**Background**

Owners of private pools want the floor and walls cleaned without vacuuming by hand or relying on the pool's own filter. We need a corded, tracked robotic pool cleaner with its own mains supply. We make plastic household appliances. We have moulding, machining, sheet metal, wire and assembly shops, and regular suppliers of castings, textiles, rubber, extrusions, motors and electronics.

**Goals**

- Clean floor and walls of pools up to 12 x 6 m and 4 m deep in a 2.5 hour cycle, without attention.
- Pump at least 14 m³/h through its own filter, and hold back particles of 100 µm.
- Hold 2 litres of debris, up to 0.5 kg weighed under water, and still climb.
- Empty without tools.
- Run 1,000 hours, which is five seasons.
- Build 20,000 a year at a factory cost of at most €180 with supply and cable.

**Constraints**

- Robot at most 450 x 450 mm in plan and 260 mm high, without its loose cable.
- Robot and supply together at most 11 kg dry, without the floating cable.
- 230 V mains through a European earthed plug; the supply is rated at 180 W.
- Wiring rules for pools: at most 30 V dc in the water, and the supply at least 3.5 m from the edge. It stands level with the middle of a long side, in splashes.
- The 5.6 mm child's finger probe must not reach the pump from above.
- Hauled out full of water, by hand or by the cable: 300 N.
- Chlorinated or mildly salted water at 10 to 30 °C, and full sun.

---

**What the pool asks for**

The worst pool has 72 m² of floor and 144 m² of wall. With brushes 286 mm wide and 86 mm across at 60 rpm, the robot runs at π x 0.086 x 60 = 16 m/min. One ideal pass over 216 m² takes 47 minutes, so a cycle covers it about three times. That leaves room for a path that isn't planned.

The cable must reach 3.5 m to the edge, 8.5 m across to a far corner and 4 m down: 16 m. I buy 17 m.

At 4 m the sealed parts see 0.4 bar. The owner's heaviest pull is the 300 N haul, by handle or by cable.

**One drive motor, and no steering gear**

Two gearmotors, one for each track, would steer well. The second adds 1.06 kg, two shaft seals and another motor driver. The mass limit allows that, but it works against the cost aim. I use one gearmotor on the left track, and the two rollers carry the drive across to the right one. The robot goes only forward and back. To change lane, the pump is pulsed while the robot is on a wall: it lets go, slews and comes down askew.

**The bag goes round the motors**

A basket above the motors is easy to lift out. Two litres over a 284 x 193 mm plan, less the pump's duct, add 40 mm of height, and the robot would stand 267 mm high against 260. So the bag has two lobes beside the motor unit and a flat part under it. It holds 2.5 litres behind 0.16 m² of 70 µm polyester cloth.

It comes out underneath on a lid with two spring latches. The pump's suction pulls this lid against its ledge, so it needs no gasket. Two inlets of 130 x 22 mm have rubber flaps that keep the dirt in when the pump stops.

**Moving the water, and holding on**

The impeller is 75 mm across with 30 mm pitch. At 2,650 rpm its ideal flow is 20 m³/h; I expect 16 after slip. Its tips run 1.2 to 1.4 mm from the duct. It needs about 0.17 N m from a motor rated at 0.2.

The outlet grille has about 3,100 mm² open, so 4.4 kg/s leaves at 1.4 m/s and pushes back with 6 N. That thrust holds the robot to the wall.

Foam in the side frames and over the gearmotor brings the weight under water down to an estimated 3.4 N. Climbing then needs a friction of 3.4 / 6 = 0.57. A full 0.5 kg adds 4.9 N, and the friction needed becomes 1.4, which wet brushes won't give. To climb at 0.57 with that load, the jet must push with 8.3 / 0.57 = 14.6 N, through a narrower outlet. Impeller, pump motor and the motor's cooling have to be worked out anew for it, within the supply's 180 W and with at least 14 m³/h.

**Torque from the motor to the brushes**

On the floor with a full bag and the 14.6 N jet, the brushes press with about 23 N. Even at a friction of 1 they can use only 23 x 0.043 = 1 N m. Shaft seals, bending of the track and trapped grit take more, and I can't calculate those well. The gearmotor therefore gives 3 N m, with 6 at its peak, through a 50:1 reducer with its own bearings.

A loose 10 mm hexagon pin drives the pulley. With 27 mm of it in the acetal, the flats see about 13 MPa at 6 N m. Pulley and roller wheels all have 19 teeth, so the rollers also turn at 60 rpm.

The TPU track is moulded 13 mm short of its path and stretched on, which saves a tensioner. The rollers' 12 mm axles run in HDPE bushes, wetted by the pool. At rated torque the track pulls with 3,000 / 28.5 = 105 N. Its two strands put at most 210 N on a bush, whose 12 x 7.4 mm then see 2.4 MPa.

**One dry box, cooled through its roof**

Both motors and the board share one box of glass-filled PBT, which needs one gasket and short leads. Each shaft passes two lip seals rated at 1 bar, with grease between them. The lid has 20 screws and a 3 mm cord squeezed by 25%. Water pressure pushes the lid on.

The pump motor takes 84 W and delivers 47, so 37 W must leave. Its can has about 0.015 m² in still air; at 10 W/m²K it would rise by over 200 K. An aluminium head therefore lies on the motor's flange and stands through the roof in the pumped water. I estimate 1.2 K/W, which puts the can at 74 °C in 30 °C water. The gearmotor's loss, 29 - 19 = 10 W at rated torque, still has to be added to this sum.

**The haul**

Each handle has four screws, in pairs 118 and 87 mm from the robot's middle. The pull acts at 143 mm, outside both, so the outer pair takes 300 x 56 / 31 = 540 N, or 270 N a screw. Six screws hold the shell to the chassis. Levered about the middle pair, the nearest two take at worst 300 x 143 / 104 = 412 N, or 206 N each.

For a haul by the cable, a two-piece clamp grips the jacket above the plug and passes 150 N to each of two posts on the box. Plug and socket carry none of it.

**Materials and processes at 20,000 a year**

A €50,000 mould spread over five years adds €0.50 to a piece, so nearly all plastic pieces are injection moulded. That asks for draft, even walls and cored bosses, and lets screws cut their own threads.

- Shell, top insert, side panels and handles: ASA, for the sun.
- Chassis, roller arms and bottom lid: ABS.
- Toothed wheels, guide wheels, side rollers and latches: acetal.
- Roller tubes: extruded ABS, sawn to length, since their section is constant.
- Drive pin and pump head: turned. One needs steel for its torque, the other aluminium for the heat.

Motors, shaft seals, connectors, switch and supply module are bought. So are the two latch springs, from a spring maker who coils 316, even if they cost more than our own: our coiler runs 304, and in pool water such springs would rust first.

**Supply, leads and cable**

A 24 V module sits in a PC-ABS case whose tongue and groove squeeze a sponge cord by a third. Pump and drive are limited to 5 and 2.4 A: 7.4 A, or 178 W. The leads inside the case have service loops, so that its halves can stand 80 mm apart for wiring. At the robot the cable has a keyed plug and a stainless bend guard.

**Building and opening it**

1. Fit out and close the motor unit, and screw it into the chassis.
2. Add the rollers with their arms, then pulleys, guide wheels, tracks, foam and side panels.
3. Plug in and clamp the cable, and seat the trim float.
4. Fit the shell with its handles, then the top insert.
5. Fit the screen, the bag and the bottom lid from below.

Two screws free a side panel, and the track behind it then lies open. Brush sheets come off in place.

**Check against the brief**

The model that follows still has the 6 N jet; it can't be released until that is changed.

- Size: met. 406 mm over the side rollers, 386 over the brushes, 227 over the bend guard, against 450, 450 and 260.
- Mass: met, at about 9.1 kg against 11.
- Reach: met, 17 m against 16.
- Coverage in 2.5 hours: to be tested, since the path is left to chance.
- Walls: to be tested with an empty bag. Missed with 0.5 kg in it; the 14.6 N jet only brings the friction needed back to 0.57, so it is to be tested with that load too.
- Flow: to be tested with the new pump; the present one is estimated at 16 m³/h against 14.
- Filter: 2.5 litres against 2, met. The cloth is 70 µm; what gets past its hem is to be tested.
- Emptying without tools: met, with two latches.
- 1,000 hours: to be tested. The pump motor's carbon brushes are the likely limit; their maker must state their life at the new pump's current.
- Voltage and power: 24 V against 30, met, through an earthed CEE 7/7 plug. The present pump and drive stay within 178 W; with the new pump this is still to be checked.
- Finger probe: met, with 5 mm slots against 5.6.
- 300 N haul: to be tested at the handles' screws and welds, the shell's screws, the clamp's posts and its grip on the jacket.
- 4 m depth and 30 °C: seals rated at 1 bar; the box's tightness and the motor's temperature are to be tested.
- Splashes on the supply: to be tested.
- Heat in the supply: not shown. Its sealed case stands in the sun, so the module's temperature has to be worked out from its loss.
- Pool water and sun: to be tested on the PP float and the PC-ABS supply case in full sun, the acetal pieces in chlorine, and the aluminium pump head in salted water. Float and case need UV-stabilised grades, the acetal a chlorine-resistant one and the head anodising; the model names none yet.
- Cost at 20,000 a year: not costed; it must be added up against €180 before release. The single gearmotor, the track without a tensioner, the brushed motors and the shared dry box serve it.

The cable has no swivel, so the owner must straighten its twists now and then. Within a cycle the brief allows no attention: if the twists of 2.5 hours hold the robot back, a swivel must be added.

design.py (build123d, millimetres) builds the pieces and their assembly, and ends with product, the parts list, where each made piece names the folder of its shop programs. Its other words: bodies: what moves as one, the first standing still; joins: how the copies of a body hold; joints: a tree, each at 0 in the pose drawn; after: joints that move first; holds_by: the pair that keeps a setting, or hand, or load; loose: taken away before the rest moves; lifted: off the floor for this move; stops: copies that meet at the end of a range; couples: gears, screws, belts and cables; rolls: how it runs on the floor; springs: their two ends; cables: drawn only; order: each copy with the way it comes from, and how far; show: about six seconds of the product at work; comes_out: pulls right out; slack: loose by nature, but captive; along: threaded on before the wire is fixed; in_place: wound, tied or threaded where it sits; limbs: a latch, tab or flap that bends as part of its piece; yearly: how many are made in a year; spec: the ratings, loads, sizes and flows of such a product; drives: what moves each axis; tools: tool points with their payload. Part 1 of 3:

FILE: design.py
"""Corded, tracked pool cleaner, with its mains supply standing on it. x runs along the rollers; the front is at -y."""
import functools
import math

from build123d import *


# Mouldings and screws
wall, rib = 3, 2.2
draft, fine_draft, pin_draft = 1, 0.6, 0.55
boss_d = {2.9: 6.2, 3.5: 7.2, 4.2: 8.4}  # by the size of the thread-forming screw
pilot_d = {2.9: 2.3, 3.5: 2.8, 4.2: 3.3}
clear_d = {2.9: 3.2, 3.5: 3.9, 4.2: 4.6}
head_d = {2.9: 5.5, 3.5: 6.6, 4.2: 8}
spigot_d, spigot_h = 6.4, 1.3  # on the bosses that locate roller arms, motor unit and shell
shell_slot, unit_slot = (0.6, 0), (0, 0.3)  # one spigot locates, and the far one clocks in a slot that is drawn out so far each way

# Skin of shell and side panels: control rings from the hem to the crown
skin_rings = [  # half width, half length, corner x, corner y, corner's reach, height at the ends, at the corner, at the sides
    (184, 162, 176, 160, 10, 12, 12, 12),
    (196, 180, 190, 174, 10, 21, 21, 21),
    (200, 187, 194, 183, 9, 42, 42, 42),
    (198, 182, 192, 177, 10, 75, 70, 96),
    (196, 171, 190, 163, 12, 96, 89, 130),
    (194, 150, 188, 144, 20, 98, 98, 134),
    (191, 140, 183, 130, 44, 101, 100, 137),
    (189, 135, 181, 123, 52, 124, 117, 152),
    (177, 105, 166, 89, 50, 161, 158, 179),
    (140, 74, 125, 63, 43, 185, 182, 191),
    (80, 48, 76, 45, 32, 198, 197, 198),
    (20, 20, 20, 20, 8, 201, 201, 201),
]
hump_y = 75  # half the width of the shoulder's hump
seam_nose, seam_peak, seam_r, seam_gap = (172, 51), 118, 140, 0.4
cheek_x, lip_y, lip_r = 180, 164.5, 14
corner_well, side_well, well_d = (160, 104), (163, 0), 9.6
insert_a, insert_b, insert_rim_z, insert_rise = 97, 59, 192, 13
pocket_z, insert_screw_y = 184, 50
entry_x, entry_d = 97, 19
duct_d, duct_z, grille_z = 78, 166, (194, 200)
grille_hub_r, grille_slot, grille_ring, grille_rings, grille_vanes = 6, 5, 1.6, 5, 8  # a child's finger (the 5.6 mm probe) doesn't pass
vent_d, vent_w, pocket_vent, dome_vent_x = 2.5, 3.4, (69, 42), 45  # each high point lets its air go as the robot sinks
ear_rib_y, ear_rib_z, bulkhead_x = 28, 112, 83

# Handles: a bow whose plan is an ellipse, parted on a sloping plane
bow_a, bow_b, bow_y, bow_span = 156, 136, -7, 69
bow_z, bow_slope = 119.5, 0.52  # the parting plane's height at y = 0, and its rise toward the front
bar_half, bar_up, bar_down, handle_wall = 15, 16, 8, 2.6
flare_out, flare_down = (2.5, 46, 60), (8, 40, 56)  # the ends swell into feet: by how much, from and to which angle of the bow
post_x, post_half, post_floor_z, post_seat_z = 90, (9.8, 12.8), 152, 126
stud_x, stud_z, stud_d, tip_d = 68, 210, 12.5, 11
handle_end_x, handle_end_seat_z = 126, 155.5
handle_pins_x = (-110, -35, 35, 110)
gate_flat_y = bow_y - bow_b * (1 + bar_half / bow_a) + 0.2  # a small flat at the bow's middle, where the gate is trimmed flush

# Side panels
panel_x, panel_hem_z = 180.5, 24
arch_half, arch_top_z, arch_x = 104, 82, 195
hooks_y, hook_z, hook_barb, hook_lip = (-72, -32, 32, 72), (24.4, 29.9), 0.85, (3, 8)
hem_slot_at, hem_slot = (94, 30), (9, 2)
panel_screw_at, panel_boss_h = (186.5, 82), 13  # driven from below
side_roller_at, side_roller_d, side_roller_w, side_axle_d = (190, 44), 26, 6, 5

# Rollers and tracks
roller_y, roller_z = 150, 43
brush_r, brush_l, sleeve_r, fin_count, slit_pitch = 43, 143, 29.7, 16, 26
sleeve_grip, seam_play = 0.6, 1  # the sheet is stretched round its tube, which draws its seam tight
tube_r, tube_wall, key_w, key_h, key_flank = 27.5, 3.5, 3, 1.5, 12  # the inner keys' flanks are radial, so many degrees to each side
key_angles = (70, 180, -70)  # uneven: a wheel goes in one way only, with its teeth in line with the other wheel's
hub_r, hub_l, flange_r, flange_t, axle_d, bush_d = 31, 9.5, 30.5, 2.2, 12, 16
drum_r, drum_l, drum_teeth, drum_wall = 27, 23, 19, 5.4
track_x, track_w, band_t, lug_h, lug_count, tooth_h = 153, 22, 3, 4.5, 44, 3
track_grip = 1.2  # the track is moulded 13 mm short of its path, and drawn so far into each wheel
drive_z, guide_y, guide_z, guide_r = 98, 56.6, 105, 22  # the guides stand 0.5 off the track on the pulley, and keep its teeth in mesh
guide_post_d, guide_bore, pulley_post_d, pulley_web_x = 10, 15, 28, 166.5
hex_af, hex_l, pin_end_d, pulley_hub_d = 10, 46, 9, 17  # 27 mm of it lie in the pulley: 13 MPa on the flats at 6 N m
support_x, support_y, support_pitch, support_t = 179.2, 97, 20, 4
guide_posts, guide_spigot_d = [(s * guide_y, guide_z) for s in (1, -1)], 6

# Chassis: an open frame that is narrowest at its waist
frame_x, frame_y, frame_wall, waist_z, frame_lean = 147, 99, 3.6, 45, 7.4
frame_hem_z, frame_low_z, frame_top_z, gable_y = 14, 116, 157, (42, 90)
rail_y, rail_z, rail_x, rail_wall = 88.5, (30.5, 64), 178, 2.5
bay_y = (7, 55)  # the partitions beside the middle bay and the foam
port_y, port_d, foam_l = 72, 24, 36.6
rail_mid_z = sum(rail_z) / 2
unit_bosses = [(x, y) for x in (-141, 141) for y in (-47, 47)]
screen_boss_x, bag_rib_pitch, bag_ribs = 141, 35, 8

# Sealed motor unit
box_l, box_w, box_z, box_top_z, box_r = 266, 88, 66, 143, 10
box_flange, box_flange_t, box_lid_t = (291, 112), 4.2, 3.5
box_screws = [(35 * (k - 3.5), y) for k in range(8) for y in (-51, 51)] + [(x, y) for x in (-139.5, 139.5) for y in (-33, 33)]
bulge, bulge_z = (150, 74), 44.5
groove_w, groove_h, gasket_d = 3.8, 2.25, 3  # squeezed by 25%, in a groove that it fills to 83%
gear_x, gear_flange, gear_pitch, gear_d, gear_l, gear_shaft_d = -129.2, 60, 44, 57, 92, 15
gear_pad_x, gear_shaft_l, gear_socket_l = -134.5, 17, 12.5
pump_z, pump_flange, pump_pitch, pump_d, pump_l, pump_shaft_d = 130, 64, 53, 62, 80, 8
drive_seal_d, drive_seal_w, pump_seal_d, pump_seal_w = 25, 5, 22, 7  # two on each shaft, with grease between them
pump_spigot, head_seal = (28, 8), (46, 2.5)
head_foot, head_nose, head_bore, head_seat_z, head_chamfer = (58, 8), (40, 25), 13, 10, 0.8  # diameter and height of foot and nose
impeller_z, impeller_d, impeller_h, impeller_hub_d = 168, 75, 18, 13
blade_span, blade_pitch, blade_t, blade_edge = 100, 30, 2.2, 0.9  # about 16 m3/h at 2,650 rpm and 0.17 N m, turning anticlockwise as seen from above
board_at, board_size, board_t, board_pitch = (83, 0, 122), (82, 68), 1.6, (72, 58)
board_plugs = {"J1": (-33, 0), "J2": (-33, -17), "J3": (-33, 17)}  # supply, pump, drive
socket_d, socket_af, socket_seal, plug_key = 20, 18.5, (22, 2), (2, 7.6)  # the key's width, and its distance from the axis
clamp_z, clamp_foot_y, clamp_screw_x, clamp_plate_t, clamp_foot_t, clamp_bite = (167, 181.3), 33, 14, 3.5, 3.6, 0.5

# Trim float: a saddle of foam over the gearmotor, which rights the robot. It leaves 3.4 N of weight when all is flooded,
# and 2.9 N with the air that stays in the rollers; the jet adds 6 N on floor or wall
trim_sections = {-146: [(22, 181.5), (60, 168.5), (80, 158), (103, 139)], -55: [(58, 181.5), (70, 179), (85, 168), (103, 152.5)]}  # by x: y and z along the top
trim_foot, trim_channel, trim_skirt = (106, 118), (125, 139), (-112, 110, 128)

# Filter: screen, bottom lid and bag
screen_size, screen_z, screen_top_z, screen_t, screen_pitch = (268, 120), 40.5, 138, 2, 10
lid_z, lid_t, lid_floor, lid_rim, lid_rim_z = 16.5, 2.5, (297, 201), (284, 193), 38
inlet_at, inlet_size, inlet_z = (55, 75), (130, 22), 30
flap_size, flap_r, flap_t, flap_screw_y, flap_pitch = (140, 42), 3, 1.5, 53, 55
latch_boss_x, latch_travel, latch_w, latch_z, latch_nose = 133, 5.5, 22, (19, 28), (151, 14, 22)
latch_tail_x, latch_front_x, latch_ramp, latch_bevel = 109.5, 142.6, 3.4, (1, 0.4)
spring_d, spring_wire, spring_coils, spring_l, spring_free = 5.5, 0.5, 12, 23, 32  # bought in 316 wire for the pool water: our coiler runs 304
hoop_x, hoop_y, hoop_z, hoop_r, hoop_d, hoop_foot_z = 132, 81, (22, 114.5), 15, 3, 36
bag_t, bag_hem_z, bag_deck_z, lobe_y, seam_w = 0.5, 30.6, 38.6, 62, 10  # 2.5 litres under 0.16 m2 of cloth
hem_cord_t, hem_groove_z, lid_rim_t, strip_size = 1.5, (31, 36), 3.6, (124, 8, 2)

# Floating cable
cable_d, guard_wire, guard_pitch, guard_turns = 12, 1.4, 6, 10
guard_squeeze = 0.2  # the clamp closes the first turn so far toward the jacket
guard_z, guard_bend_z, guard_r, guard_heading = 175.5, 182.5, 37, 228
supply_plug_l, cable_start = 42, 23  # the cable leaves its plug so far above the motor box
float_a, float_r, float_l, float_wall, float_hooks = 69, 32, 133, 2.2, (21, 19)
float_rim_z = 0.1  # the rims stand a little apart, so that the hooks click home first
float_place = Location((-83, -87, 218)) * Rotation(0, 0, 12) * Rotation(0, -1.5, 0) * Rotation(82, 0, 0)

# Supply: x across, y from its back to its front, z up from the foot
case = (110, 96, 29, 186, 16)  # half width below and above, bottom, shoulder, rise of the arch
island, window = (67, 56, 20, 175, 10), (49, 47, 132, 170, 7)
case_wall, case_split, channel_depth, channel_step_z = 2.5, 28, (15, 24), 122
case_front = [(91, 29), (91, 78, 40), (78, 102, 40), (38, 140, 30), (37, 230)]
case_screws = [(s * x, z) for x, z in ((74, 158), (84, 136)) for s in (1, -1)]
front_screws, front_seat_y = [(s * 92, 76) for s in (1, -1)], 33
keyhole_at, keyhole_pad = (84, 178), (74, 167)
rim_wall, rim_lip, rim_groove_h, tongue_h, tongue_play, case_cord_d = 3.5, 1, 3, 2, 0.15, 1.5  # the tongue squeezes a sponge cord by a third
foot_size, foot_waves, foot_wave_h, foot_tabs = (244, 132), 4, 5.5, (52, 68)
foot_screws = [(s * x, y) for x, y in ((88, 21), (88, 76)) for s in (1, -1)]
module_at, module_size, module_pitch = (0, 26, 74), (160, 76), (150, 66)
gland_at, fuse_at, switch_at, outlet_at = (62, 52), (89, 52), (55, 52), (-55, 52)
fuse_d, fuse_af = 12, 11
supply_place = Location((0.5, -47, 226.8), (-15, -2.5, -10))


def slope(degrees):
    return math.tan(math.radians(degrees))


def outline(*points):
    """A face through the corners (x, y); a third number rounds that corner."""
    face = Face(Wire.make_polygon([p[:2] for p in points]))
    for x, y, r in (p for p in points if len(p) == 3 and p[2] > 0):
        face = face.fillet_2d(r, [face.vertices().sort_by_distance((x, y, 0))[0]])
    return face


def rect(w, l, r=0):
    return outline(*[(sx * w / 2, sy * l / 2, r) for sx, sy in ((1, 1), (-1, 1), (-1, -1), (1, -1))])


def between(*faces):
    return Solid.make_loft([f.outer_wire() for f in faces], ruled=True)


def slab(w, l, start, end, r=0, taper=0, at=(0, 0), plane=Plane.XY):
    """A block, w x l at start, that narrows by its taper toward end."""
    step = abs(end - start) * slope(taper)
    far = rect(w - 2 * step, l - 2 * step, r and max(r - step, 0.3))
    return between(plane * Pos(*at, start) * rect(w, l, r), plane * Pos(*at, end) * far)


def rod(d, start, end, taper=0, at=(0, 0), plane=Plane.XY):
    """A round pin, d across at start, that narrows by its taper toward end."""
    length = abs(end - start)
    base = Plane(plane.from_local_coords((*at, start)), x_dir=plane.x_dir, z_dir=plane.z_dir * (end - start))
    return Solid.make_cone(d / 2, d / 2 - length * slope(taper), length, base) if taper else Solid.make_cylinder(d / 2, length, base)


def pilot(d, mouth, end, at=(0, 0), plane=Plane.XY):
    """The cored hole for a thread-forming screw of size d."""
    return rod(pilot_d[d], mouth, end, pin_draft, at, plane)


def spigot(start, way, at=(0, 0), plane=Plane.XY):
    """A short pilot on a boss's end, with its lead-in."""
    return rod(spigot_d, start - way * 0.5, start + way * (spigot_h - 0.4), 0, at, plane) + rod(spigot_d, start + way * (spigot_h - 0.4), start + way * spigot_h, 40, at, plane)


def slotted(d, start, end, at, shift):
    """A round, drawn out each way by shift (x, y), if there is one."""
    if not shift:
        return rod(d, start, end, 0, at)
    with BuildPart() as hole:
        with BuildSketch(Plane((*at, start), x_dir=(*shift, 0), z_dir=(0, 0, 1))):
            SlotOverall(d + 2 * math.hypot(*shift), d)
        extrude(amount=end - start)
    return hole.part


def spigot_seat(start, at=(0, 0), shift=None):
    return slotted(spigot_d + 0.1, start, start + spigot_h + 0.2, at, shift)


def flatted(d, af, start, end, at=(0, 0), plane=Plane.XY):
    """A round with two flats, af apart along the plane's x."""
    return rod(d, start, end, 0, at, plane) & slab(af, d + 2, start, end, 0, 0, at, plane)


def oval(a, b, start, end, taper=0, at=(0, 0)):
    step = abs(end - start) * slope(taper)
    return Solid.make_loft([Wire([Edge.make_ellipse(a - s, b - s, Plane((*at, z)))]) for z, s in ((start, 0), (end, step))], ruled=True)


def block(x, y, z):
    return Solid.make_box(abs(x[1] - x[0]), abs(y[1] - y[0]), abs(z[1] - z[0]), Plane((min(x), min(y), min(z))))


def across(face, start, end):
    """A face drawn in y and z, carried along x."""
    return Solid.extrude(Plane.YZ.offset(start) * face, (end - start, 0, 0))


def corners(x, y):
    return [(sx * x, sy * y) for sx in ((1, -1) if x else (1,)) for sy in ((1, -1) if y else (1,))]


# ---------------------------------------------------------------- skin

def skin_ring(a, b, cx, cy, reach, end_z, corner_z, side_z):
    end = [(x, b - (b - cy) * (x / cx) ** 2, end_z + (corner_z - end_z) * (x / cx) ** 2) for x in (0, (cx - reach) / 2, cx - reach)]
    hump = lambda y: (1 - (y / cy) ** 2) / (1 + (y / hump_y) ** 2)
    side = [(a - (a - cx) * (y / cy) ** 2, y, corner_z + (side_z - corner_z) * hump(y)) for y in ((cy - reach) * k / 3 for k in (3, 2, 1, 0))]
    quarter = [*end, (cx, cy, corner_z), *side]
    half = quarter + [(x, -y, z) for x, y, z in quarter[-2::-1]]
    return [Vector(p) for p in half + [(-x, y, z) for x, y, z in half[-2:0:-1]]]


def spans(poles):
    """The Bezier spans of the cubic spline on these poles."""
    return [[(a + b * 4 + c) / 6, (b * 2 + c) / 3, (b + c * 2) / 3, (b + c * 4 + d) / 6] for a, b, c, d in zip(poles, poles[1:], poles[2:], poles[3:])]


@functools.cache
def skin(depth=0):
    """The robot's outer body, or what lies so deep under it."""
    net = [skin_ring(*ring) for ring in skin_rings]
    below, above = [net[0], *net[:-1]], [*net[1:], net[-1]]
    net = [[p - (up[j] - down[j]).cross(ring[(j + 1) % len(ring)] - ring[j - 1]).normalized() * depth for j, p in enumerate(ring)] for ring, down, up in zip(net, below, above)]
    for k in (0, -1):
        net[k] = [Vector(p.X, p.Y, net[k][0].Z) for p in net[k]]
    net = [[a * 2 - b for a, b in zip(net[0], net[1])], *net, [a * 2 - b for a, b in zip(net[-1], net[-2])]]
    rings = [spans(ring + ring[:3]) for ring in net]
    faces = [Face(Wire([Edge.make_bezier(*span) for span in rings[k]])) for k in (1, -2)]
    for strip in zip(*rings):
        faces += [Face.make_bezier_surface(list(patch)) for patch in zip(*[spans(poles) for poles in zip(*strip)])]
    return Solid(Shell(faces))


def seam_face(drop=0):
    y, z = seam_nose
    return Pos(0, -drop) * outline((-260, -60), (260, -60), (260, z), (y, z, 12), (0, seam_peak, seam_r), (-y, z, 12), (-260, z))


def gable(lift=0):
    """All that lies under the chassis' top edge."""
    top = [(260, frame_low_z), (gable_y[1], frame_low_z, 10), (gable_y[0], frame_top_z, 10)]
    return across(Pos(0, lift) * outline((-260, -60), (260, -60), *top, *[(-p[0], *p[1:]) for p in top[::-1]]), -260, 260)


shell_wells = [(at, z) for place, z in ((corner_well, frame_low_z), (side_well, frame_top_z)) for at in corners(*place)]
well_floor = 3.5
bow_at = lambda x: (x, bow_y - bow_b * math.sqrt(1 - (x / bow_a) ** 2))
parting_z = lambda y: bow_z - bow_slope * y
handle_seats = [(at, z) for x, z in ((post_x, post_seat_z), (handle_end_x, handle_end_seat_z)) for at in corners(*bow_at(x))]
post_vents = corners(post_x - 3.8, bow_at(post_x)[1] + 5)
frame_top_y = frame_y + frame_wall / 2 + (frame_low_z - waist_z) * slope(frame_lean)


def shell_core_features():
    """What hangs under the dome: the rib that meets the chassis, screw wells, the insert's pocket, the handles' seats."""
    w, l = 2 * (frame_x + frame_wall) - 1, 2 * frame_top_y
    with BuildPart() as under:
        add(slab(w + 1.4, l + 1.4, frame_low_z, 205, 7, -0.5))
        add(slab(w - 1.4, l - 1.4, frame_low_z, 205, 5.6, 0.5), mode=Mode.SUBTRACT)
        add(gable(), mode=Mode.SUBTRACT)
        add([rod(well_d + 4.2, z, 205, -draft, at) for at, z in shell_wells])
        add([rod(8.2, z, 205, -draft, at) for at, z in handle_seats])
        add(oval(insert_a + 2.7, insert_b + 2.7, pocket_z - 2.5, 205, -draft))
        add(rod(entry_d + 5, pocket_z - 2.5, 205, -draft, (entry_x, 0)))
        add([rod(boss_d[3.5], pocket_z - 1, pocket_z - 12, draft, at) for at in corners(0, insert_screw_y)])
        with PolarLocations(0, 2):  # these ribs keep the side panels' ears in
            for y in (-ear_rib_y, ear_rib_y):
                add(between(*[Pos(0, y, z) * outline((x, -t), (200, -t), (200, t), (x, t)) for x, z, t in ((panel_x + 5, ear_rib_z, 0.68), (panel_x + 2.8, ear_rib_z + 3, 0.71), (panel_x + 2.4, ear_rib_z + 43, 1.08))]))
        add(skin(wall / 2), mode=Mode.INTERSECT)
    return under.part


def shell_vents():
    """Slots up to the dome: the shoulders' air leaves by the side wells, and the crown's under the top insert."""
    slots = [slab(vent_w, vent_w, frame_top_z - 1, 200, 0, 0.5, at) for at in corners(side_well[0] - well_d / 2 - vent_w / 2 + 0.2, 0)]
    return [slot & skin(wall + 0.2) for slot in slots + [slab(vent_w, 14, pocket_z - 3, 200, 0, 0.5, at) for at in corners(*pocket_vent)]]


def make_shell():
    with BuildPart() as shell:
        add(skin())
        add(skin(wall), mode=Mode.SUBTRACT)
        add(across(seam_face(), -260, 260), mode=Mode.SUBTRACT)
        with BuildSketch():  # the rollers' openings
            with Locations(*corners(0, lip_y + 30)):
                RectangleRounded(2 * cheek_x, 60, lip_r)
        extrude(amount=130, mode=Mode.SUBTRACT)
        add(shell_core_features())
        pocket = [oval(insert_a + 0.2, insert_b + 0.2, pocket_z, 215, -draft), rod(entry_d, pocket_z, 215, -draft, (entry_x, 0))]
        wells = [rod(well_d, z + well_floor, 215, -draft, at) for at, z in shell_wells]
        add(pocket + wells, mode=Mode.SUBTRACT)
        with BuildSketch(Plane.XY.offset(pocket_z - 3)):  # for the duct, with the slot along which the cable slides to its notch
            Circle(duct_d / 2 + 4)
            SlotCenterPoint((entry_x / 2 - 0.5, 0), (entry_x - 1, 0), entry_d - 1.5)
        extrude(amount=3.5, mode=Mode.SUBTRACT)
        holes = [slotted(clear_d[4.2], z - 1, z + 4, at, at[0] > 0 and shell_slot) for at, z in shell_wells] + [rod(clear_d[3.5], z - 1, 190, -pin_draft, at) for at, z in handle_seats]
        add(holes + [pilot(3.5, pocket_z + 1, pocket_z - 13, at) for at in corners(0, insert_screw_y)], mode=Mode.SUBTRACT)
        add([spigot_seat(frame_top_z, at, at[0] > 0 and shell_slot) for at in corners(*side_well)], mode=Mode.SUBTRACT)
        add(shell_vents() + [rod(vent_d, 125, 160, pin_draft, at) for at in post_vents], mode=Mode.SUBTRACT)  # the skirts' air rises through the handles' posts
    return shell.part


def insert_dome(depth=0):
    a, b = insert_a - depth, insert_b - depth
    with BuildPart() as dome:
        with BuildSketch(Plane.XZ):
            with BuildLine():
                Polyline((duct_d / 4, insert_rim_z + insert_rise - depth), (0, insert_rim_z + insert_rise - depth), (0, pocket_z - depth), (b, pocket_z - depth), (b - 0.2, insert_rim_z))
                Bezier((b - 0.2, insert_rim_z), (b - 0.4, insert_rim_z + 0.5 * (insert_rise - depth)), (0.75 * b, insert_rim_z + insert_rise - depth), (duct_d / 4, insert_rim_z + insert_rise - depth))
            make_face()
        revolve(axis=Axis.Z)
    return dome.part.solid().transform_geometry(Matrix([[a / b, 0, 0, 0], [0, 1, 0, 0], [0, 0, 1, 0]]))


def insert_vents():
    return [slab(vent_w, 14, pocket_z - 1, insert_rim_z - 1, 0, draft, at) for at in corners(*pocket_vent)]


def grille_slots():
    """Rings of slots between the vanes."""
    low, high = grille_z[0] - 0.5, grille_z[1] + 0.5
    step = (high - low) * slope(draft)
    radii = [grille_hub_r + k * (grille_slot + grille_ring) for k in range(grille_rings)]
    rings = [Solid.revolve(Plane.XZ * outline((r + step, low), (r + grille_slot - step, low), (r + grille_slot, high), (r, high)), 360, Axis.Z) for r in radii]
    vanes = [slab(duct_d + 2, grille_ring, high, low, 0, -draft).rotate(Axis.Z, 360 * (k + 0.5) / grille_vanes) for k in range(grille_vanes // 2)]
    return [slot for ring in rings for slot in (ring - vanes).solids()]


def make_top_insert():
    screws = corners(0, insert_screw_y)
    with BuildPart() as under:
        add(rod(duct_d + 5.4, 210, duct_z, fine_draft))
        add([rod(11.6, pocket_z, 210, -draft, at) for at in screws])
        add([block((-1, 1), (s * (duct_d / 2 + 1), s * (insert_b - 1.5)), (pocket_z + 0.5, 210)) for s in (1, -1)])
        add(slab(1.6, insert_b + 10, pocket_z, 210, 0, -pin_draft, (bulkhead_x, 0)))  # parts the cable's notch from the pump's suction
        add(insert_dome(1.2) + rod(2 * insert_screw_y - 13, duct_z - 1, pocket_z), mode=Mode.INTERSECT)
    with BuildPart() as insert:
        add(insert_dome())
        add(insert_dome(2.5), mode=Mode.SUBTRACT)
        add([under.part, slab(1.6, entry_d - 2, pocket_z, clamp_z[1] + 0.2, 0, draft, (bulkhead_x, 0))])
        add([rod(duct_d - 1, grille_z[0], duct_z - 1, -draft), rod(duct_d - 1, grille_z[0], 215, -draft)], mode=Mode.SUBTRACT)
        with BuildSketch(Plane.XY.offset(grille_z[0])):  # the grille's vanes take the swirl out of the jet
            Circle(duct_d / 2 + 0.5)
        extrude(amount=grille_z[1] - grille_z[0])
        add(grille_slots(), mode=Mode.SUBTRACT)
        add(insert_vents() + [rod(vent_d, grille_z[0], 215, -draft, at) for at in corners(dome_vent_x, 0)], mode=Mode.SUBTRACT)
        add([rod(8, grille_z[0] - 1, grille_z[1] - 2, draft)], mode=Mode.SUBTRACT)
        add([rod(7.4, pocket_z + 2.5, 215, -draft, at) for at in screws] + [rod(clear_d[3.5], pocket_z - 1, pocket_z + 3, 0, at) for at in screws], mode=Mode.SUBTRACT)
        add(rod(entry_d + 0.5, pocket_z - 1, 215, -draft, (entry_x - 2, -2)), mode=Mode.SUBTRACT)
    return insert.part


# ---------------------------------------------------------------- handles

parting = Plane((0, 0, bow_z), x_dir=(1, 0, 0), z_dir=(0, bow_slope, 1))


@functools.cache
def handle_bar(height, depth=0):
    """The bow above (height > 0) or below the parting plane, carried well past it."""
    def swell(flare, angle):
        size, start, end = flare
        share = min(max((abs(angle) - start) / (end - start), 0), 1.5)
        return size * share ** 2 if share < 1 else size * (2 * share - 1)
    sections, steps = [], 12
    for k in range(-steps, steps + 1):
        angle = (bow_span + depth / 4) * k / steps
        rise = height if height > 0 else swell(flare_down, angle) - height
        centre = Pos(bow_a, math.copysign(rise / 8, -height))
        section = Edge.make_ellipse(bar_half + 0.1 + swell(flare_out, angle) - depth, rise * 9 / 8 - depth)
        sections.append((Plane.XZ * centre * Wire([section])).rotate(Axis.Z, angle - 90))
    bow = Solid.make_loft(sections)
    squeeze = bow_b / bow_a
    return bow.transform_geometry(Matrix([[1, 0, 0, 0], [0, squeeze, 0, bow_y], [0, -bow_slope * squeeze, 1, parting_z(bow_y)]]))


def make_handle_top():
    studs, ends = [bow_at(x) for x in (-stud_x, stud_x)], [bow_at(x) for x in (-handle_end_x, handle_end_x)]
    pins = [bow_at(x) for x in handle_pins_x]
    with BuildPart() as inside:
        add([rod(6.4, parting_z(at[1]) - 3, 220, -draft, at) for at in pins] + [rod(boss_d[3.5], handle_end_seat_z, 200, -fine_draft, at) for at in ends])
        add(handle_bar(bar_up, handle_wall / 2), mode=Mode.INTERSECT)
    with BuildPart() as top:
        add(handle_bar(bar_up))
        add([rod(stud_d, stud_z, parting_z(at[1]) + 6, -4, at) for at in studs])
        add([handle_bar(bar_up, handle_wall)] + [rod(stud_d - 5, stud_z - 2.5, parting_z(at[1]), -4, at) for at in studs], mode=Mode.SUBTRACT)
        add(inside.part)
        split(bisect_by=parting, keep=Keep.TOP)
        split(bisect_by=Plane.ZX.offset(gate_flat_y), keep=Keep.TOP)
        add([rod(boss_d[3.5], handle_end_seat_z, handle_end_seat_z + 14, -fine_draft, at) for at in ends])  # these bosses reach down to the shell
        holes = [rod(5, stud_z - 3, stud_z + 1, 0, at) for at in studs] + [rod(3.3, parting_z(at[1]) - 3, parting_z(at[1]) + 12, pin_draft, at) for at in pins]
        add(holes + [pilot(3.5, handle_end_seat_z + 3, handle_end_seat_z + 22, at) for at in ends], mode=Mode.SUBTRACT)
        add(rod(vent_d, parting_z(bow_at(0)[1]), 220, draft, bow_at(0)), mode=Mode.SUBTRACT)  # the air leaves just behind the crest
        add(skin(-0.1), mode=Mode.SUBTRACT)
    return top.part


def post_body(at, depth, start, end):
    """A post, or what lies so deep in it: it narrows toward its foot."""
    a, b = (h - depth - (parting_z(at[1]) - start) * slope(1.3) for h in post_half)
    return oval(b, a, start, end, 1.3 if end < start else -1.3).rotate(Axis.Z, 90).moved(Location((*at, 0)))


def make_handle_bottom():
    posts, pins = [bow_at(x) for x in (-post_x, post_x)], [bow_at(x) for x in handle_pins_x]
    with BuildPart() as bottom:
        add(handle_bar(-bar_down))
        add([post_body(at, 0, 195, post_seat_z - 12) for at in posts])
        add([handle_bar(-bar_down, handle_wall)] + [post_body(at, 2.4, 196, post_floor_z + 2.4) for at in posts], mode=Mode.SUBTRACT)
        split(bisect_by=parting, keep=Keep.BOTTOM)
        split(bisect_by=Plane.ZX.offset(gate_flat_y), keep=Keep.TOP)
        for at in posts:  # the foot is cored out round its screw's boss
            add(oval(post_half[0] - 3.2, post_half[1] - 3.2, post_floor_z, post_seat_z - 14, -pin_draft, at), mode=Mode.SUBTRACT)
            add(rod(boss_d[3.5], post_floor_z + 1, post_seat_z, pin_draft, at))
            add(pilot(3.5, post_seat_z + 4, post_floor_z, at), mode=Mode.SUBTRACT)
        add([rod(boss_d[3.5] + 0.6, handle_end_seat_z - 8, 180, 0, bow_at(x)) for x in (-handle_end_x, handle_end_x)], mode=Mode.SUBTRACT)
        add([rod(vent_d, post_floor_z - 1, post_floor_z + 3, 0, at) for at in post_vents if at[1] < 0], mode=Mode.SUBTRACT)  # the handle floods and drains through its posts
        for x, y in pins:  # they locate the halves for welding
            add(rod(3, parting_z(y) + 5, parting_z(y) - bar_down + 1.2, -pin_draft, (x, y)))
        add(skin(-0.1), mode=Mode.SUBTRACT)
    return bottom.part


def make_stud_tip():
    with BuildPart() as tip:
        with BuildSketch(Plane.XZ):
            add(outline((0, 5), (tip_d / 2, 5, 4.2), (tip_d / 2, 0), (2.5, 0), (2.5, -2.5), (3, -2.5), (2, -5.5), (0, -5.5)))
        revolve(axis=Axis.Z)
    return tip.part


# ---------------------------------------------------------------- side panels

def under_seam(drop):
    return Solid.extrude(Plane.YZ.offset(170) * seam_face(drop - 25 * slope(draft)), (50, 0, -50 * slope(draft)))


def arch_scoop(depth=0):
    """The hollow in the panel's face, or that hollow made deeper all round."""
    def arch(x, grow):
        edge = Edge.make_three_point_arc((-arch_half - grow, 30), (0, arch_top_z + grow), (arch_half + grow, 30))
        return Plane.YZ.offset(x) * Face(Wire([edge, *Wire.make_polygon([edge @ 1, (arch_half + grow, 0), (-arch_half - grow, 0), edge @ 0], close=False).edges()]))
    return between(arch(arch_x - depth, depth - 5), arch(arch_x - depth + 8, depth + 7))


barb_x = rail_x - hook_lip[0] - 0.2


def hook_reliefs():
    """What each hook loses behind its barb, which points along y, away from the middle. The barb's back slopes 60 degrees: a firm pull lets it go."""
    plan = lambda grow: [(0.15 - 0.6 * grow, -grow), (14 + grow, -grow), (14 + grow, 4 + grow), (-2.15 - 1.75 * grow, 4 + grow)]
    return [between(*[Pos(barb_x, y, z) * outline(*[(x, math.copysign(1, y) * side) for x, side in plan(grow)]) for z, grow in ((rail_z[0], 0), (10, 0.2))]) for y in hooks_y]


def panel_hook(y):
    root, tip, s = arch_x - 2, barb_x - 3.6, math.copysign(1, y)
    plan = [(root, -2.5), (tip, -1.9), (tip, -0.6), (barb_x - 0.9, hook_barb), (barb_x, hook_barb), (root, hook_barb + 0.25)]
    blade = Solid.extrude(outline(*[(x, y + s * side) for x, side in plan]), (0, 0, rail_z[0]))
    return blade & slab(12, hook_z[1] - hook_z[0], root, tip - 1, 0, pin_draft, (y, sum(hook_z) / 2), Plane.YZ)


panel_screws = [(panel_screw_at[0], s * panel_screw_at[1]) for s in (1, -1)]
panel_seat_z = rail_z[0] + rail_wall - 0.25


def panel_pilots():
    """Each boss has its screw's hole, and is cored out between that and the wall."""
    top = panel_seat_z + panel_boss_h + 0.2
    return [hole for x, y in panel_screws for hole in (pilot(3.5, panel_seat_z - 0.2, top, (x, y)), slab(2.5, 4, panel_hem_z - 5, top, 0, pin_draft, (x + 4.4, y)))]


def make_side_panel():
    """With its two screws taken out from below, it pulls off its hooks and the guides' spigots, and swings out from under the shell: the track lies free."""
    x, z = side_roller_at
    hem = [(144, panel_hem_z, 2), (148, 30, 2), (165, 29, 6), (172, 25, 3), (220, 25), (220, 140)]
    ears = [(173, 49), (173, 60, 10), (163, 78, 20), (140, 90, 20), (108, 95, 6), (92, 108, 8), (guide_y, guide_z + 14, 10), (0, drive_z + 24, 40)]
    with BuildPart() as room:
        add(under_seam(seam_gap + 2.7))
        add(skin(wall), mode=Mode.INTERSECT)
        add(arch_scoop(2.7), mode=Mode.SUBTRACT)
    with BuildPart() as panel:
        add(under_seam(seam_gap))
        add(across(outline(*hem, *[(-p[0], *p[1:]) for p in hem[::-1]]), panel_x, 215), mode=Mode.INTERSECT)
        add(skin(), mode=Mode.INTERSECT)
        add(across(outline(*ears, *[(-p[0], *p[1:]) for p in ears[-2::-1]]), panel_x, panel_x + 2.5))  # lies behind the shell's skirt
        add([room.part, arch_scoop()], mode=Mode.SUBTRACT)
        add(rod(13, 199, panel_x, fine_draft, (0, drive_z), Plane.YZ) & slab(14, 11.4, 199, panel_x, 0, fine_draft, (0, drive_z), Plane.YZ) & skin(wall / 2))  # keeps the pulley on its post, and the drive pin in the pulley
        add(rod(8, panel_x - 1, 199, fine_draft, (0, drive_z), Plane.YZ) & skin(wall - 0.3), mode=Mode.SUBTRACT)
        add([slab(boss_d[3.5], panel_boss_h, arch_x - 1.5, at[0] - boss_d[3.5] / 2, 0, pin_draft, (at[1], panel_seat_z + panel_boss_h / 2 - 0.02), Plane.YZ) for at in panel_screws])
        add([rod(guide_spigot_d + 0.3, panel_x - 1, panel_x + 3, 0, at, Plane.YZ) for at in guide_posts] + panel_pilots(), mode=Mode.SUBTRACT)
        add([slab(*hem_slot, 189, 200, 0.9, -draft, (s * hem_slot_at[0], hem_slot_at[1]), Plane.YZ) for s in (1, -1)], mode=Mode.SUBTRACT)
        add([panel_hook(y) for y in hooks_y])
        add(hook_reliefs(), mode=Mode.SUBTRACT)
        add(slab(12, side_roller_d + 7, arch_x - 1.5, arch_x + 1.5, 5.5, 5, (0, z), Plane.YZ))  # the side roller's rim and bearings
        add(slab(23, side_axle_d + 5, arch_x - 2, x - side_axle_d / 2 - 0.2, 1, draft, (0, z), Plane.YZ))
        cuts = [slab(side_roller_w + 2, side_roller_d + 2.4, 185, 200, 3, 0, (0, z), Plane.YZ), block((185, x), (-9.4, 9.4), (z - side_axle_d / 2 - 0.2, z + side_axle_d / 2 + 0.2)), rod(side_axle_d + 0.4, -9.4, 9.4, 0, (x, z), Plane.XZ)]
        add(cuts + [slab(14, 16, arch_x + 1, arch_x - 1.2, 1, 20, (y, z), Plane.YZ) for y in (-14.5, 14.5)], mode=Mode.SUBTRACT)
    return panel.part


def make_side_roller():
    r, h = side_roller_d / 2, side_roller_w / 2
    half = [(side_axle_d / 2 - 0.3, 9), (side_axle_d / 2, 8.7), (side_axle_d / 2 + 0.07, 1), (r - 3.8, 1), (r - 3.4, h, 0.6), (r, h, 2.6)]
    with BuildPart() as roller:
        with BuildSketch(Plane.XZ):
            add(outline((0, 9), *half, *[(p[0], -p[1], *p[2:]) for p in half[::-1]], (0, -9)))
        revolve(axis=Axis.Z)
    return roller.part


def make_bumper():
    """A rubber shoe on the left front nose; its lip hooks behind the panel's edge."""
    with BuildPart() as nose:
        add(block((-210, -panel_x), (-200, -150), (10, 60)))
        add(skin(), mode=Mode.INTERSECT)
        add(block((-panel_x - 0.8, -170), (-200, -150), (10, 60)) & skin(wall + 0.1), mode=Mode.SUBTRACT)
    with BuildPart() as bumper:
        add(across(outline((-195, 49.5), (-195, 27), (-163, 27, 6), (-163, 49.5, 2)), -205, -panel_x + 2))
        add(skin(-2.6), mode=Mode.INTERSECT)
        add([nose.part, skin(wall + 2.4)], mode=Mode.SUBTRACT)
    return bumper.part


# ---------------------------------------------------------------- rollers and tracks

pitch_r = drum_r + band_t / 2
track_wheels = [((0, drive_z), 1), ((-guide_y, guide_z), -1), ((-roller_y, roller_z), 1), ((roller_y, roller_z), 1), ((guide_y, guide_z), -1)]


def track_loop(out=0, grip=track_grip):
    """The track's arcs and straights, from the pulley round the front roller, so far outside its middle; with no grip, its path when it runs."""
    wheels = [(Vector(at), way * ((pitch_r if way > 0 else guide_r + lug_h + band_t / 2) - grip) + out) for at, way in track_wheels]
    straights = []
    for (a, ra), (b, rb) in zip(wheels, wheels[1:] + wheels[:1]):
        normal = (b - a).normalized().rotate(Axis.Z, -math.degrees(math.acos((ra - rb) / (b - a).length)))
        straights.append(Edge.make_line(a + normal * ra, b + normal * rb))
    return [e for before, after in zip(straights[-1:] + straights, straights) for e in (Edge.make_tangent_arc(before @ 1, before % 1, after @ 0), after)]


@functools.cache
def track_teeth():
    """Where each tooth stands, and the way outward there; the first is on top of the pulley."""
    loop = track_loop()
    pitch, teeth = sum(e.length for e in loop) / (2 * lug_count), []
    for k in range(2 * lug_count):
        run, n = loop[0].length / 2 + k * pitch, 0
        while run > loop[n % len(loop)].length:
            run, n = run - loop[n % len(loop)].length, n + 1
        edge = loop[n % len(loop)]
        teeth.append((edge @ (run / edge.length), (edge % (run / edge.length)).rotate(Axis.Z, -90)))
    return teeth


def make_track():
    """Stretched on by 1.6%, which is about 40 N. With its 3 mm teeth, 19 mm of slack must gather before it jumps: over 6 N m."""
    places = [Location(at, math.degrees(math.atan2(way.Y, way.X))) for at, way in track_teeth()]
    top, root = band_t / 2 + lug_h, -band_t / 2 - tooth_h
    with BuildPart() as track:
        with BuildSketch():
            add(Face(Wire(track_loop(band_t / 2)), [Wire(track_loop(-band_t / 2))]))
            with Locations(*places[::2]):
                add(outline((0, -3.2), (top, -2.2, 1), (top, 2.2, 1), (0, 3.2)))
            with Locations(*places):
                add(outline((root, -1.3), (0, -2.5), (0, 2.5), (root, 1.3)))
        extrude(amount=track_w, dir=(0, 0, 1))
    return track.part


def toothed_drum(start):
    """The rim that meshes with the track; one gap lies on +x."""
    def gap(z, step):
        floor = drum_r - tooth_h - 0.3 - step
        return Pos(0, 0, z) * outline((floor, -1.55 - step), (drum_r + 1, -2.8 - step), (drum_r + 1, 2.8 + step), (floor, 1.55 + step))
    with BuildPart() as drum:
        add(rod(2 * drum_r + 0.04, start, start + drum_l, fine_draft))
        with PolarLocations(0, drum_teeth):
            add(between(gap(start, 0), gap(start + drum_l, drum_l * slope(fine_draft))), mode=Mode.SUBTRACT)
        add(rod(2 * (drum_r - drum_wall), start + drum_l, start, fine_draft), mode=Mode.SUBTRACT)
    return drum.part


def spokes(count, r0, r1, start, end):
    return [slab(r1 - r0, 1.9, start, end, 0, fine_draft, ((r0 + r1) / 2, 0)).rotate(Axis.Z, 360 * (k + 0.5) / count) for k in range(count)]


def key_section(r0, r1, play=0, tip=0):
    """An inner key of the roller tube, or its slot."""
    half = [(r0, r0 * slope(key_flank) + play, tip), (r1, r1 * slope(key_flank) + play)]
    return outline(*[(p[0], -p[1], *p[2:]) for p in half], *half[::-1])


def make_end_wheel():
    """z = 0 is the brush's end; the axle points outward."""
    web, top, spigot = hub_l - 2.5, hub_l + drum_l, tube_r - tube_wall
    with BuildPart() as wheel:
        with BuildSketch(Plane.XZ):
            add(outline((3.6, web), (spigot - 2.9, web), (spigot - 2.3, -22), (spigot - 0.7, -22), (spigot - 0.2, -20.5), (spigot + 0.04, 0), (spigot + 0.15, web), (hub_r - 2.7, web), (hub_r - 2.5, 0), (hub_r - 0.15, 0), (hub_r, web + 1.5),
                        (hub_r - 1, hub_l), (axle_d / 2 + 0.9, hub_l), (axle_d / 2 + 0.6, top + flange_t), (axle_d / 2, top + flange_t), (axle_d / 2 - 0.09, top + 10.4), (axle_d / 2 - 0.7, top + 11), (3.1, top + 11)))
        revolve(axis=Axis.Z)
        add(toothed_drum(hub_l))
        add(spokes(6, axle_d / 2, drum_r - drum_wall + 0.6, hub_l, top - 5))
        slot = between(*[Pos(0, 0, z) * key_section(spigot - 5, spigot + 3, 0.08 - z * slope(pin_draft)) for z in (0, -23)])  # a key of the tube butts on its end
        add([slot.rotate(Axis.Z, angle) for angle in key_angles], mode=Mode.SUBTRACT)
        with BuildSketch(Plane.XY.offset(web)):  # the roller floods and drains through these
            with PolarLocations(spigot - 6.8, 6):
                Circle(3.5)
        extrude(amount=2.5, mode=Mode.SUBTRACT)
    return wheel.part


def make_wheel_flange():
    seat = drum_r - drum_wall
    with BuildPart() as flange:
        with BuildSketch(Plane.XZ):
            add(outline((axle_d / 2 + 0.8, 0), (seat - 2, 0), (seat - 1.8, -3), (seat - 0.4, -3), (seat + 0.02, -2.2), (seat + 0.04, 0), (flange_r - 2, 0), (flange_r, 0.6), (flange_r, flange_t, 1), (axle_d / 2 + 0.8, flange_t)))
        revolve(axis=Axis.Z)
        with Locations((0, 0, flange_t)), PolarLocations(seat - 5.2, 8):  # the roller's air and water pass here
            Hole(2.8, flange_t)
    return flange.part


def at_keys(r):
    return Locations(*[Rot(0, 0, angle) * Pos(r, 0) for angle in key_angles])


def make_roller_tube():
    with BuildPart() as tube:
        with BuildSketch():
            Circle(tube_r)
            Circle(tube_r - tube_wall, mode=Mode.SUBTRACT)
            with at_keys(0):  # each fold keys the wheels inside and the brushes outside
                add(key_section(tube_r - tube_wall - key_h, tube_r - tube_wall + 0.5, tip=0.5))
            with at_keys(tube_r):
                Rectangle(2 * key_h, key_w, mode=Mode.SUBTRACT)
        extrude(amount=brush_l, both=True)
    return tube.part


def make_brush():
    """Half a roller's finned sheet, from the roller's middle outward. It is wrapped round the tube, and the tabs on one edge are pulled through the slots in the other; it comes off again in place."""
    step = 360 / fin_count
    with BuildPart() as fin:
        with BuildSketch():
            add(outline((sleeve_r - 0.5, -1), (brush_r, -0.55), (brush_r, 0.55), (sleeve_r - 0.5, 1)))
        extrude(amount=brush_l)
        with Locations(*[(brush_r, 0, slit_pitch * k) for k in range(1, 6)]):
            Box(19, 4, 1.2, mode=Mode.SUBTRACT)
    vane = between(Plane.YZ.offset(sleeve_r - 0.6) * rect(6.4, 1.6), Plane.YZ.offset(brush_r - 2) * rect(6, 1))
    rows = [vane.rotate(Axis.X, 25 * (-1) ** k) for k in range(fin_count - 1)]
    lap, tabs_z = (sleeve_r + seam_play, sleeve_r + seam_play + 1.8), [slit_pitch * (n + 0.5) for n in range(5)] + [brush_l - 8]
    with BuildPart() as tab:
        with BuildSketch(Plane.XZ.offset(0.5)):
            half = [(sleeve_r - 1, 2), (lap[1] + seam_play, 2), (lap[1] + seam_play, 4.2), (lap[1] + 2, 4.2), (brush_r - 4, 1.5)]
            add(outline(*half, *[(r, -z) for r, z in half[::-1]]))
        extrude(amount=1.1, both=True)
    with BuildPart() as brush:
        with BuildSketch():
            Circle(sleeve_r)
            Circle(tube_r - sleeve_grip, mode=Mode.SUBTRACT)
            with at_keys(tube_r - key_h / 2 + 0.3):
                Rectangle(key_h + 0.4, key_w - 0.1)
            with Locations((tube_r, -3.5)):
                Rectangle(10, seam_play + 0.4, mode=Mode.SUBTRACT)
            add(outline((lap[0], -6), (lap[1], -6.4), (lap[1], 4), (lap[0], 4)))
        extrude(amount=brush_l)
        with Locations(*[(sum(lap) / 2, -0.5, z) for z in tabs_z]):
            Box(2, 2.2 + 2 * seam_play, 4 + 2 * seam_play, mode=Mode.SUBTRACT)
        fins = [fin.part.rotate(Axis.Z, step * (k + 0.5)) for k in range(fin_count)] + [tab.part.moved(Pos(0, 0, z)) for z in tabs_z]
        add(fins + [row.rotate(Axis.Z, step * (k + 1)).moved(Pos(0, 0, slit_pitch * (n + 0.5) / 2)) for k, row in enumerate(rows) for n in range(11)])
    return brush.part


def support_seats():
    return [spigot_seat(0, (roller_y - support_y, y)) for y in (-support_pitch / 2, support_pitch / 2)]


def make_roller_support():
    """An arm that reaches round the wheel's outside; +x points to the chassis."""
    reach, root = roller_y - support_y, support_pitch / 2 + 6.8
    def arm(z, inset):
        r, y = bush_d / 2 + 3 - inset, root - inset
        nose = Edge.make_three_point_arc((0, r), (-r, 0), (0, -r))
        return Pos(0, 0, z) * Face(Wire([nose, *Wire.make_polygon([(0, -r), (reach - 10, -y), (reach + 7 - inset, -y), (reach + 7 - inset, y), (reach - 10, y), (0, r)], close=False).edges()]))
    with BuildPart() as support:
        add(between(arm(0, 0), arm(6.5, 0.12)))
        add(between(arm(support_t, 2.4), arm(7, 2.3)), mode=Mode.SUBTRACT)
        add([rod(bush_d + 5.2, 1, 7.5, draft), slab(reach - 2, 2, 1, 6, 0, draft, (reach / 2 + 6.5, 0))])
        add(rod(bush_d, 0, 10, pin_draft), mode=Mode.SUBTRACT)
        with Locations(*[(reach, y, support_t) for y in (-support_pitch / 2, support_pitch / 2)]):
            Hole(clear_d[4.2] / 2, support_t)
        add(support_seats(), mode=Mode.SUBTRACT)
    return support.part


def flanged_bush(bore, outside, length, collar, collar_t):
    step = (length + collar_t) * slope(pin_draft)
    with BuildPart() as bush:
        with BuildSketch(Plane.XZ):
            add(outline((bore / 2 + 0.5, -collar_t), (collar / 2, -collar_t), (collar / 2, 0), (outside / 2, 0), (outside / 2 - (length - 0.8) * slope(pin_draft), length - 0.8), (outside / 2 - step - 0.4, length), (bore / 2 - step, length), (bore / 2, 0.5 - collar_t)))
        revolve(axis=Axis.Z)
    return bush.part


def make_roller_bush():
    return flanged_bush(axle_d + 0.3, bush_d + 0.08, 7.5, 20, 1.2)


def make_guide_ring():
    return flanged_bush(guide_post_d + 0.38, guide_bore + 0.08, guide_l, 20, 1.6)


guide_w, guide_l = track_w + 1, panel_x - track_x - 0.3


def make_guide_wheel():
    """Its hub reaches to the side panel, which keeps it on its ring."""
    h = guide_w
    half = [(10, 0), (10.2, h / 2 - 1.2), (guide_r - 2.7, h / 2 - 1.2), (guide_r - 2.4, 0), (guide_r - 0.15, 0, 0.6)]
    with BuildPart() as wheel:
        with BuildSketch(Plane.XZ):
            add(outline((guide_bore / 2, 0), *half, (guide_r, h / 2), *[(p[0], h - p[1], *p[2:]) for p in half[:0:-1]], (9.9, guide_l), (guide_bore / 2 - guide_l * slope(pin_draft), guide_l)))
        revolve(axis=Axis.Z)
    return wheel.part


pulley_waist = track_w / 2 + 1

def make_pulley():
    """z = 0 is the track's inner edge. It runs on the chassis' hollow post, and takes the drive pin in its hexagon."""
    web, top, bore = pulley_web_x - track_x, panel_x - track_x - 0.3, pulley_post_d / 2 + 0.15
    hub, rim = pulley_hub_d / 2, drum_r - drum_wall + 0.6
    with BuildPart() as pulley:
        with BuildSketch(Plane.XZ):
            add(outline((0, -1.6), (hub - 0.15, -1.6), (hub, web), (bore, web), (bore + 0.15, -1), (bore + 0.7, -1.6), (bore + 2.5, -1.6), (bore + 2.7, web), (rim, web), (rim, web + 2.6), (hub, web + 2.6), (hub - 0.15, top, 0.6), (0, top)))
        revolve(axis=Axis.Z)
        add(toothed_drum(-0.5))
        add(rod(2 * (drum_r - drum_wall) + 0.2, -1, web, fine_draft) - rod(2 * bore + 8, -2, web + 1), mode=Mode.SUBTRACT)
        add(spokes(8, hub - 0.8, rim, web + 2, drum_l - 1))
        for end in (top, -1.6):  # it fits closely at its waist, and lets the pin swivel a little
            with BuildSketch(Plane.XY.offset(pulley_waist)):
                RegularPolygon(hex_af / 2 + 0.03, 6, major_radius=False)
            extrude(amount=end - pulley_waist, taper=-pin_draft, mode=Mode.SUBTRACT)
        add(Solid.make_cone(hex_af / 2 + 1.4, hex_af / 2, 1, Plane.XY.offset(-1.6)), mode=Mode.SUBTRACT)
    return pulley.part


def make_drive_pin():
    with BuildPart() as pin:
        with BuildSketch():
            RegularPolygon(hex_af / 2, 6, major_radius=False)
        extrude(amount=hex_l)
        with BuildSketch(Plane.XZ):
            r = pin_end_d / 2
            add(outline((0, 0), (r, 0), (r + 1.5, 1.5), (r + 1.5, hex_l - 1.5), (r, hex_l), (0, hex_l)))
        revolve(axis=Axis.Z, mode=Mode.INTERSECT)
    return pin.part


# ---------------------------------------------------------------- chassis

frame_side = lambda z: frame_x + frame_wall + (z - waist_z) * slope(fine_draft)  # the side wall's outer face


def frame_body(out):
    """The chassis' inside (out = 0), or what lies so far outside it."""
    def level(z, x, y):
        return Pos(0, 0, z) * rect(2 * (frame_x + out + x), 2 * (frame_y + out + y), 5 + out)
    down, up = (waist_z - frame_hem_z + 2) * slope(fine_draft) * (1 - 2 * out / frame_wall), frame_top_z + 2 - waist_z
    return between(level(frame_hem_z - 2, down, down), level(waist_z, 0, 0), level(waist_z + up, up * slope(fine_draft), up * slope(frame_lean)))


hook_lips = [(rail_x - hook_lip[0] / 2, y + math.copysign(hook_lip[1] / 2 + 0.05, y)) for y in hooks_y]


def side_rail():
    """What stands on the right wall inside the track's loop, and the posts above it."""
    x0, height = frame_x - 3, rail_z[1] - rail_z[0]
    bays = [(-bay_y[0], bay_y[0])] + [(s * a, s * b) for a, b in ((bay_y[0] + rail_wall, bay_y[1]), (bay_y[1] + rail_wall, rail_y - rail_wall)) for s in (1, -1)]
    supports = [(y, roller_z + z) for y, z in corners(support_y, support_pitch / 2)]
    with BuildPart() as side:
        add(slab(2 * rail_y, height, rail_x, x0, 2, -0.5, (0, rail_mid_z), Plane.YZ))
        add([slab(abs(b - a) + 0.5, height - 2 * rail_wall + 0.5, rail_x, x0, 1, 0.5, ((a + b) / 2, rail_mid_z), Plane.YZ) for a, b in bays], mode=Mode.SUBTRACT)
        add([slab(2, 10, rail_x - 1, side_roller_at[0] - side_axle_d / 2 - 0.4, 0, 0.5, (s * (bay_y[0] + rail_wall / 2), side_roller_at[1]), Plane.YZ) for s in (1, -1)])  # they shut the side roller's bearings
        add([slab(*hook_lip, rail_z[0] + 0.5, panel_hem_z, 0, pin_draft, at) for at in hook_lips])
        add([rod(boss_d[4.2], support_x, x0, -0.5, at, Plane.YZ) for at in supports])
        add([slab(6, 1.7, rail_x - 1, x0, 0, -0.5, (math.copysign(rail_y + 2, y), z), Plane.YZ) for y, z in supports])
        add([rod(guide_post_d - 0.5, panel_x, x0, -0.5, at, Plane.YZ) for at in guide_posts] + [rod(guide_spigot_d, panel_x, panel_x + 2.3, 2, at, Plane.YZ) for at in guide_posts])
        add([spigot(support_x, 1, at, Plane.YZ) for at in supports])
        add([block((rail_x - 1, x + 4), (y - 4.3, y + 4.3), (rail_z[0], panel_seat_z)) for x, y in panel_screws])  # the side panel's screws pass up through these tabs
        add([rod(clear_d[3.5], rail_z[0] - 1, panel_seat_z + 1, 0, at) for at in panel_screws], mode=Mode.SUBTRACT)
        add(rod(pulley_post_d, pulley_web_x - 0.3, x0, -0.5, (0, drive_z), Plane.YZ))
        for (x, y), z in shell_wells:
            if x > 0:
                add(Solid.extrude(Pos(0, 0, z) * outline((x0, y - 4.5), (x + 4.2, y - 4.2, 4), (x + 4.2, y + 4.2, 4), (x0, y + 4.5)), (0, 0, -18)))
                add([pilot(4.2, z, z - 15.5, (x, y)), slab(x - frame_side(z) - 4.4, 4.4, z, z - 15.5, 1, draft, ((x + frame_side(z) - 3.6) / 2, y))], mode=Mode.SUBTRACT)
        add([pilot(4.2, panel_x, frame_x + 5, at, Plane.YZ) for at in supports] + [rod(3.8, panel_x + 2.3, frame_x + 4, pin_draft, at, Plane.YZ) for at in guide_posts], mode=Mode.SUBTRACT)
    return side.part


def lid_rebate():
    """The bottom lid lies in it, and the suction draws the lid against its ledge; at the latches the ledge has a lead-in."""
    ledge = lid_z + lid_t
    lead_in = Solid.extrude(Plane.XZ.offset(latch_nose[1] / 2 + 1) * outline((0, ledge - 1), (frame_x + 1.6, ledge - 1), (frame_x + 1.6, ledge), (frame_x - 0.2, ledge + 1.8), (0, ledge + 1.8)), (0, latch_nose[1] + 2, 0))
    return slab(lid_floor[0] + 0.6, lid_floor[1] + 0.6, ledge, frame_hem_z - 1, 6.6, -draft) + [lead_in, lead_in.rotate(Axis.Z, 180)]


def make_chassis():
    with BuildPart() as port:  # four drain windows round the hole for a flap's stem
        with BuildSketch(Plane.YZ.offset(frame_x - 2)):
            Circle(port_d / 2)
            Circle(4.2, mode=Mode.SUBTRACT)
            Rectangle(port_d + 2, 2.6, rotation=45, mode=Mode.SUBTRACT)
            Rectangle(port_d + 2, 2.6, rotation=-45, mode=Mode.SUBTRACT)
            Circle(1.75)
        extrude(amount=6)
    with BuildPart() as chassis:
        add(frame_body(frame_wall))
        with PolarLocations(0, 2):
            add(side_rail())
        add(gable(), mode=Mode.INTERSECT)
        add([frame_body(0), block((-200, 200), (-120, 120), (0, frame_hem_z)), block((-frame_x + 4, frame_x - 4), (-120, 120), (0, lid_z + lid_t)), lid_rebate()], mode=Mode.SUBTRACT)
        ribs = [slab(2.6, 14, waist_z, frame_low_z - 2, 0, 0.5, (bag_rib_pitch * (k - bag_ribs / 2 + 0.5), s * (frame_y + 7.2))) for k in range(bag_ribs) for s in (1, -1)]
        add([fin & frame_body(1.5) for fin in ribs])  # they keep the filter bag off the walls
        inner = [(at, box_z, 4.2) for at in unit_bosses] + [(at, waist_z + 12, 3.5) for at in corners(screen_boss_x, 0)]
        add([rod(boss_d[d], z, waist_z, -draft, at) for at, z, d in inner])
        add([slab(5, rib, z - 1, waist_z, 0, -draft, (math.copysign(frame_x - 1, x), y)) for (x, y), z, d in inner])
        located = [(at, box_z) for at in unit_bosses if at[0] < 0] + [(at, frame_top_z) for at in corners(*side_well)]
        add([spigot(z, 1, at) for at, z in located])
        add([pilot(d, z, waist_z, at) for at, z, d in inner] + [rod(pilot_d[4.2], z - 0.6, z + 2, 0, at) for at, z in located], mode=Mode.SUBTRACT)
        with PolarLocations(0, 2):
            add([port.part.moved(Pos(0, y, rail_mid_z)) for y in (-port_y, port_y)], mode=Mode.SUBTRACT)
            add(rod(pulley_post_d - 5.4, pulley_web_x + 1, frame_x - 2, fine_draft, (0, drive_z), Plane.YZ), mode=Mode.SUBTRACT)
            add(block((frame_x - 2, frame_x + 5), (-latch_nose[1] / 2 - 1, latch_nose[1] / 2 + 1), (latch_nose[2] - 0.25, latch_z[1] + 0.3)), mode=Mode.SUBTRACT)
    return chassis.part


def make_drain_flap():
    """The pump's suction holds it shut; out of the pool it lets the water go."""
    with BuildPart() as flap:
        with BuildSketch(Plane.XZ):
            add(outline((0, 2.4), (3.5, 2.4), (5, 1.2), (port_d / 2 + 1.5, 1), (port_d / 2 + 1.5, 0), (1.7, 0), (1.7, -frame_wall), (2.3, -frame_wall), (1.2, -frame_wall - 2.6), (0, -frame_wall - 2.6)))
        revolve(axis=Axis.Z)
    return flap.part


def make_foam_block():
    with BuildPart() as foam:
        add(slab(bay_y[1] - bay_y[0] - rail_wall + 1.4, rail_z[1] - rail_z[0] - 2 * rail_wall + 1.4, foam_l, 0, 4, draft))
        add(rod(18, foam_l, foam_l - 2, 10), mode=Mode.SUBTRACT)
    return foam.part


# ---------------------------------------------------------------- motor unit

box_draft, ceiling_z = 0.7, box_top_z - wall
gear_screws = [(y, drive_z + z) for y, z in corners(gear_pitch / 2, gear_pitch / 2)]
board_screws = [(board_at[0] + x, y) for x, y in corners(board_pitch[0] / 2, board_pitch[1] / 2)]
drive_seal_x = gear_pad_x - 2 * drive_seal_w
head_face_z, head_seal_r = pump_z + head_foot[1], sum(head_seal) / 2
clamp_feet, clamp_seat_z = [(entry_x, s * clamp_foot_y) for s in (1, -1)], clamp_z[0] + clamp_foot_y * slope(pin_draft)


def box_body(depth, start):
    step = 2 * (depth + (start - box_z) * slope(box_draft))
    body = slab(box_l - step, box_w - step, start, box_top_z - depth, box_r - step / 2, box_draft)
    return body.fillet(5 - depth, body.edges().group_by(Axis.Z)[-1])


def seal_loop(w, start, end):
    return slab(box_l + w, box_w + w, start, end, box_r + w / 2) - slab(box_l - w, box_w - w, start, end, box_r - w / 2)


def unit_seats():
    """At the gearmotor's end: the front one is round, the rear one a slot."""
    return [spigot_seat(box_z, (x, y), y > 0 and unit_slot) for x, y in unit_bosses if x < 0]
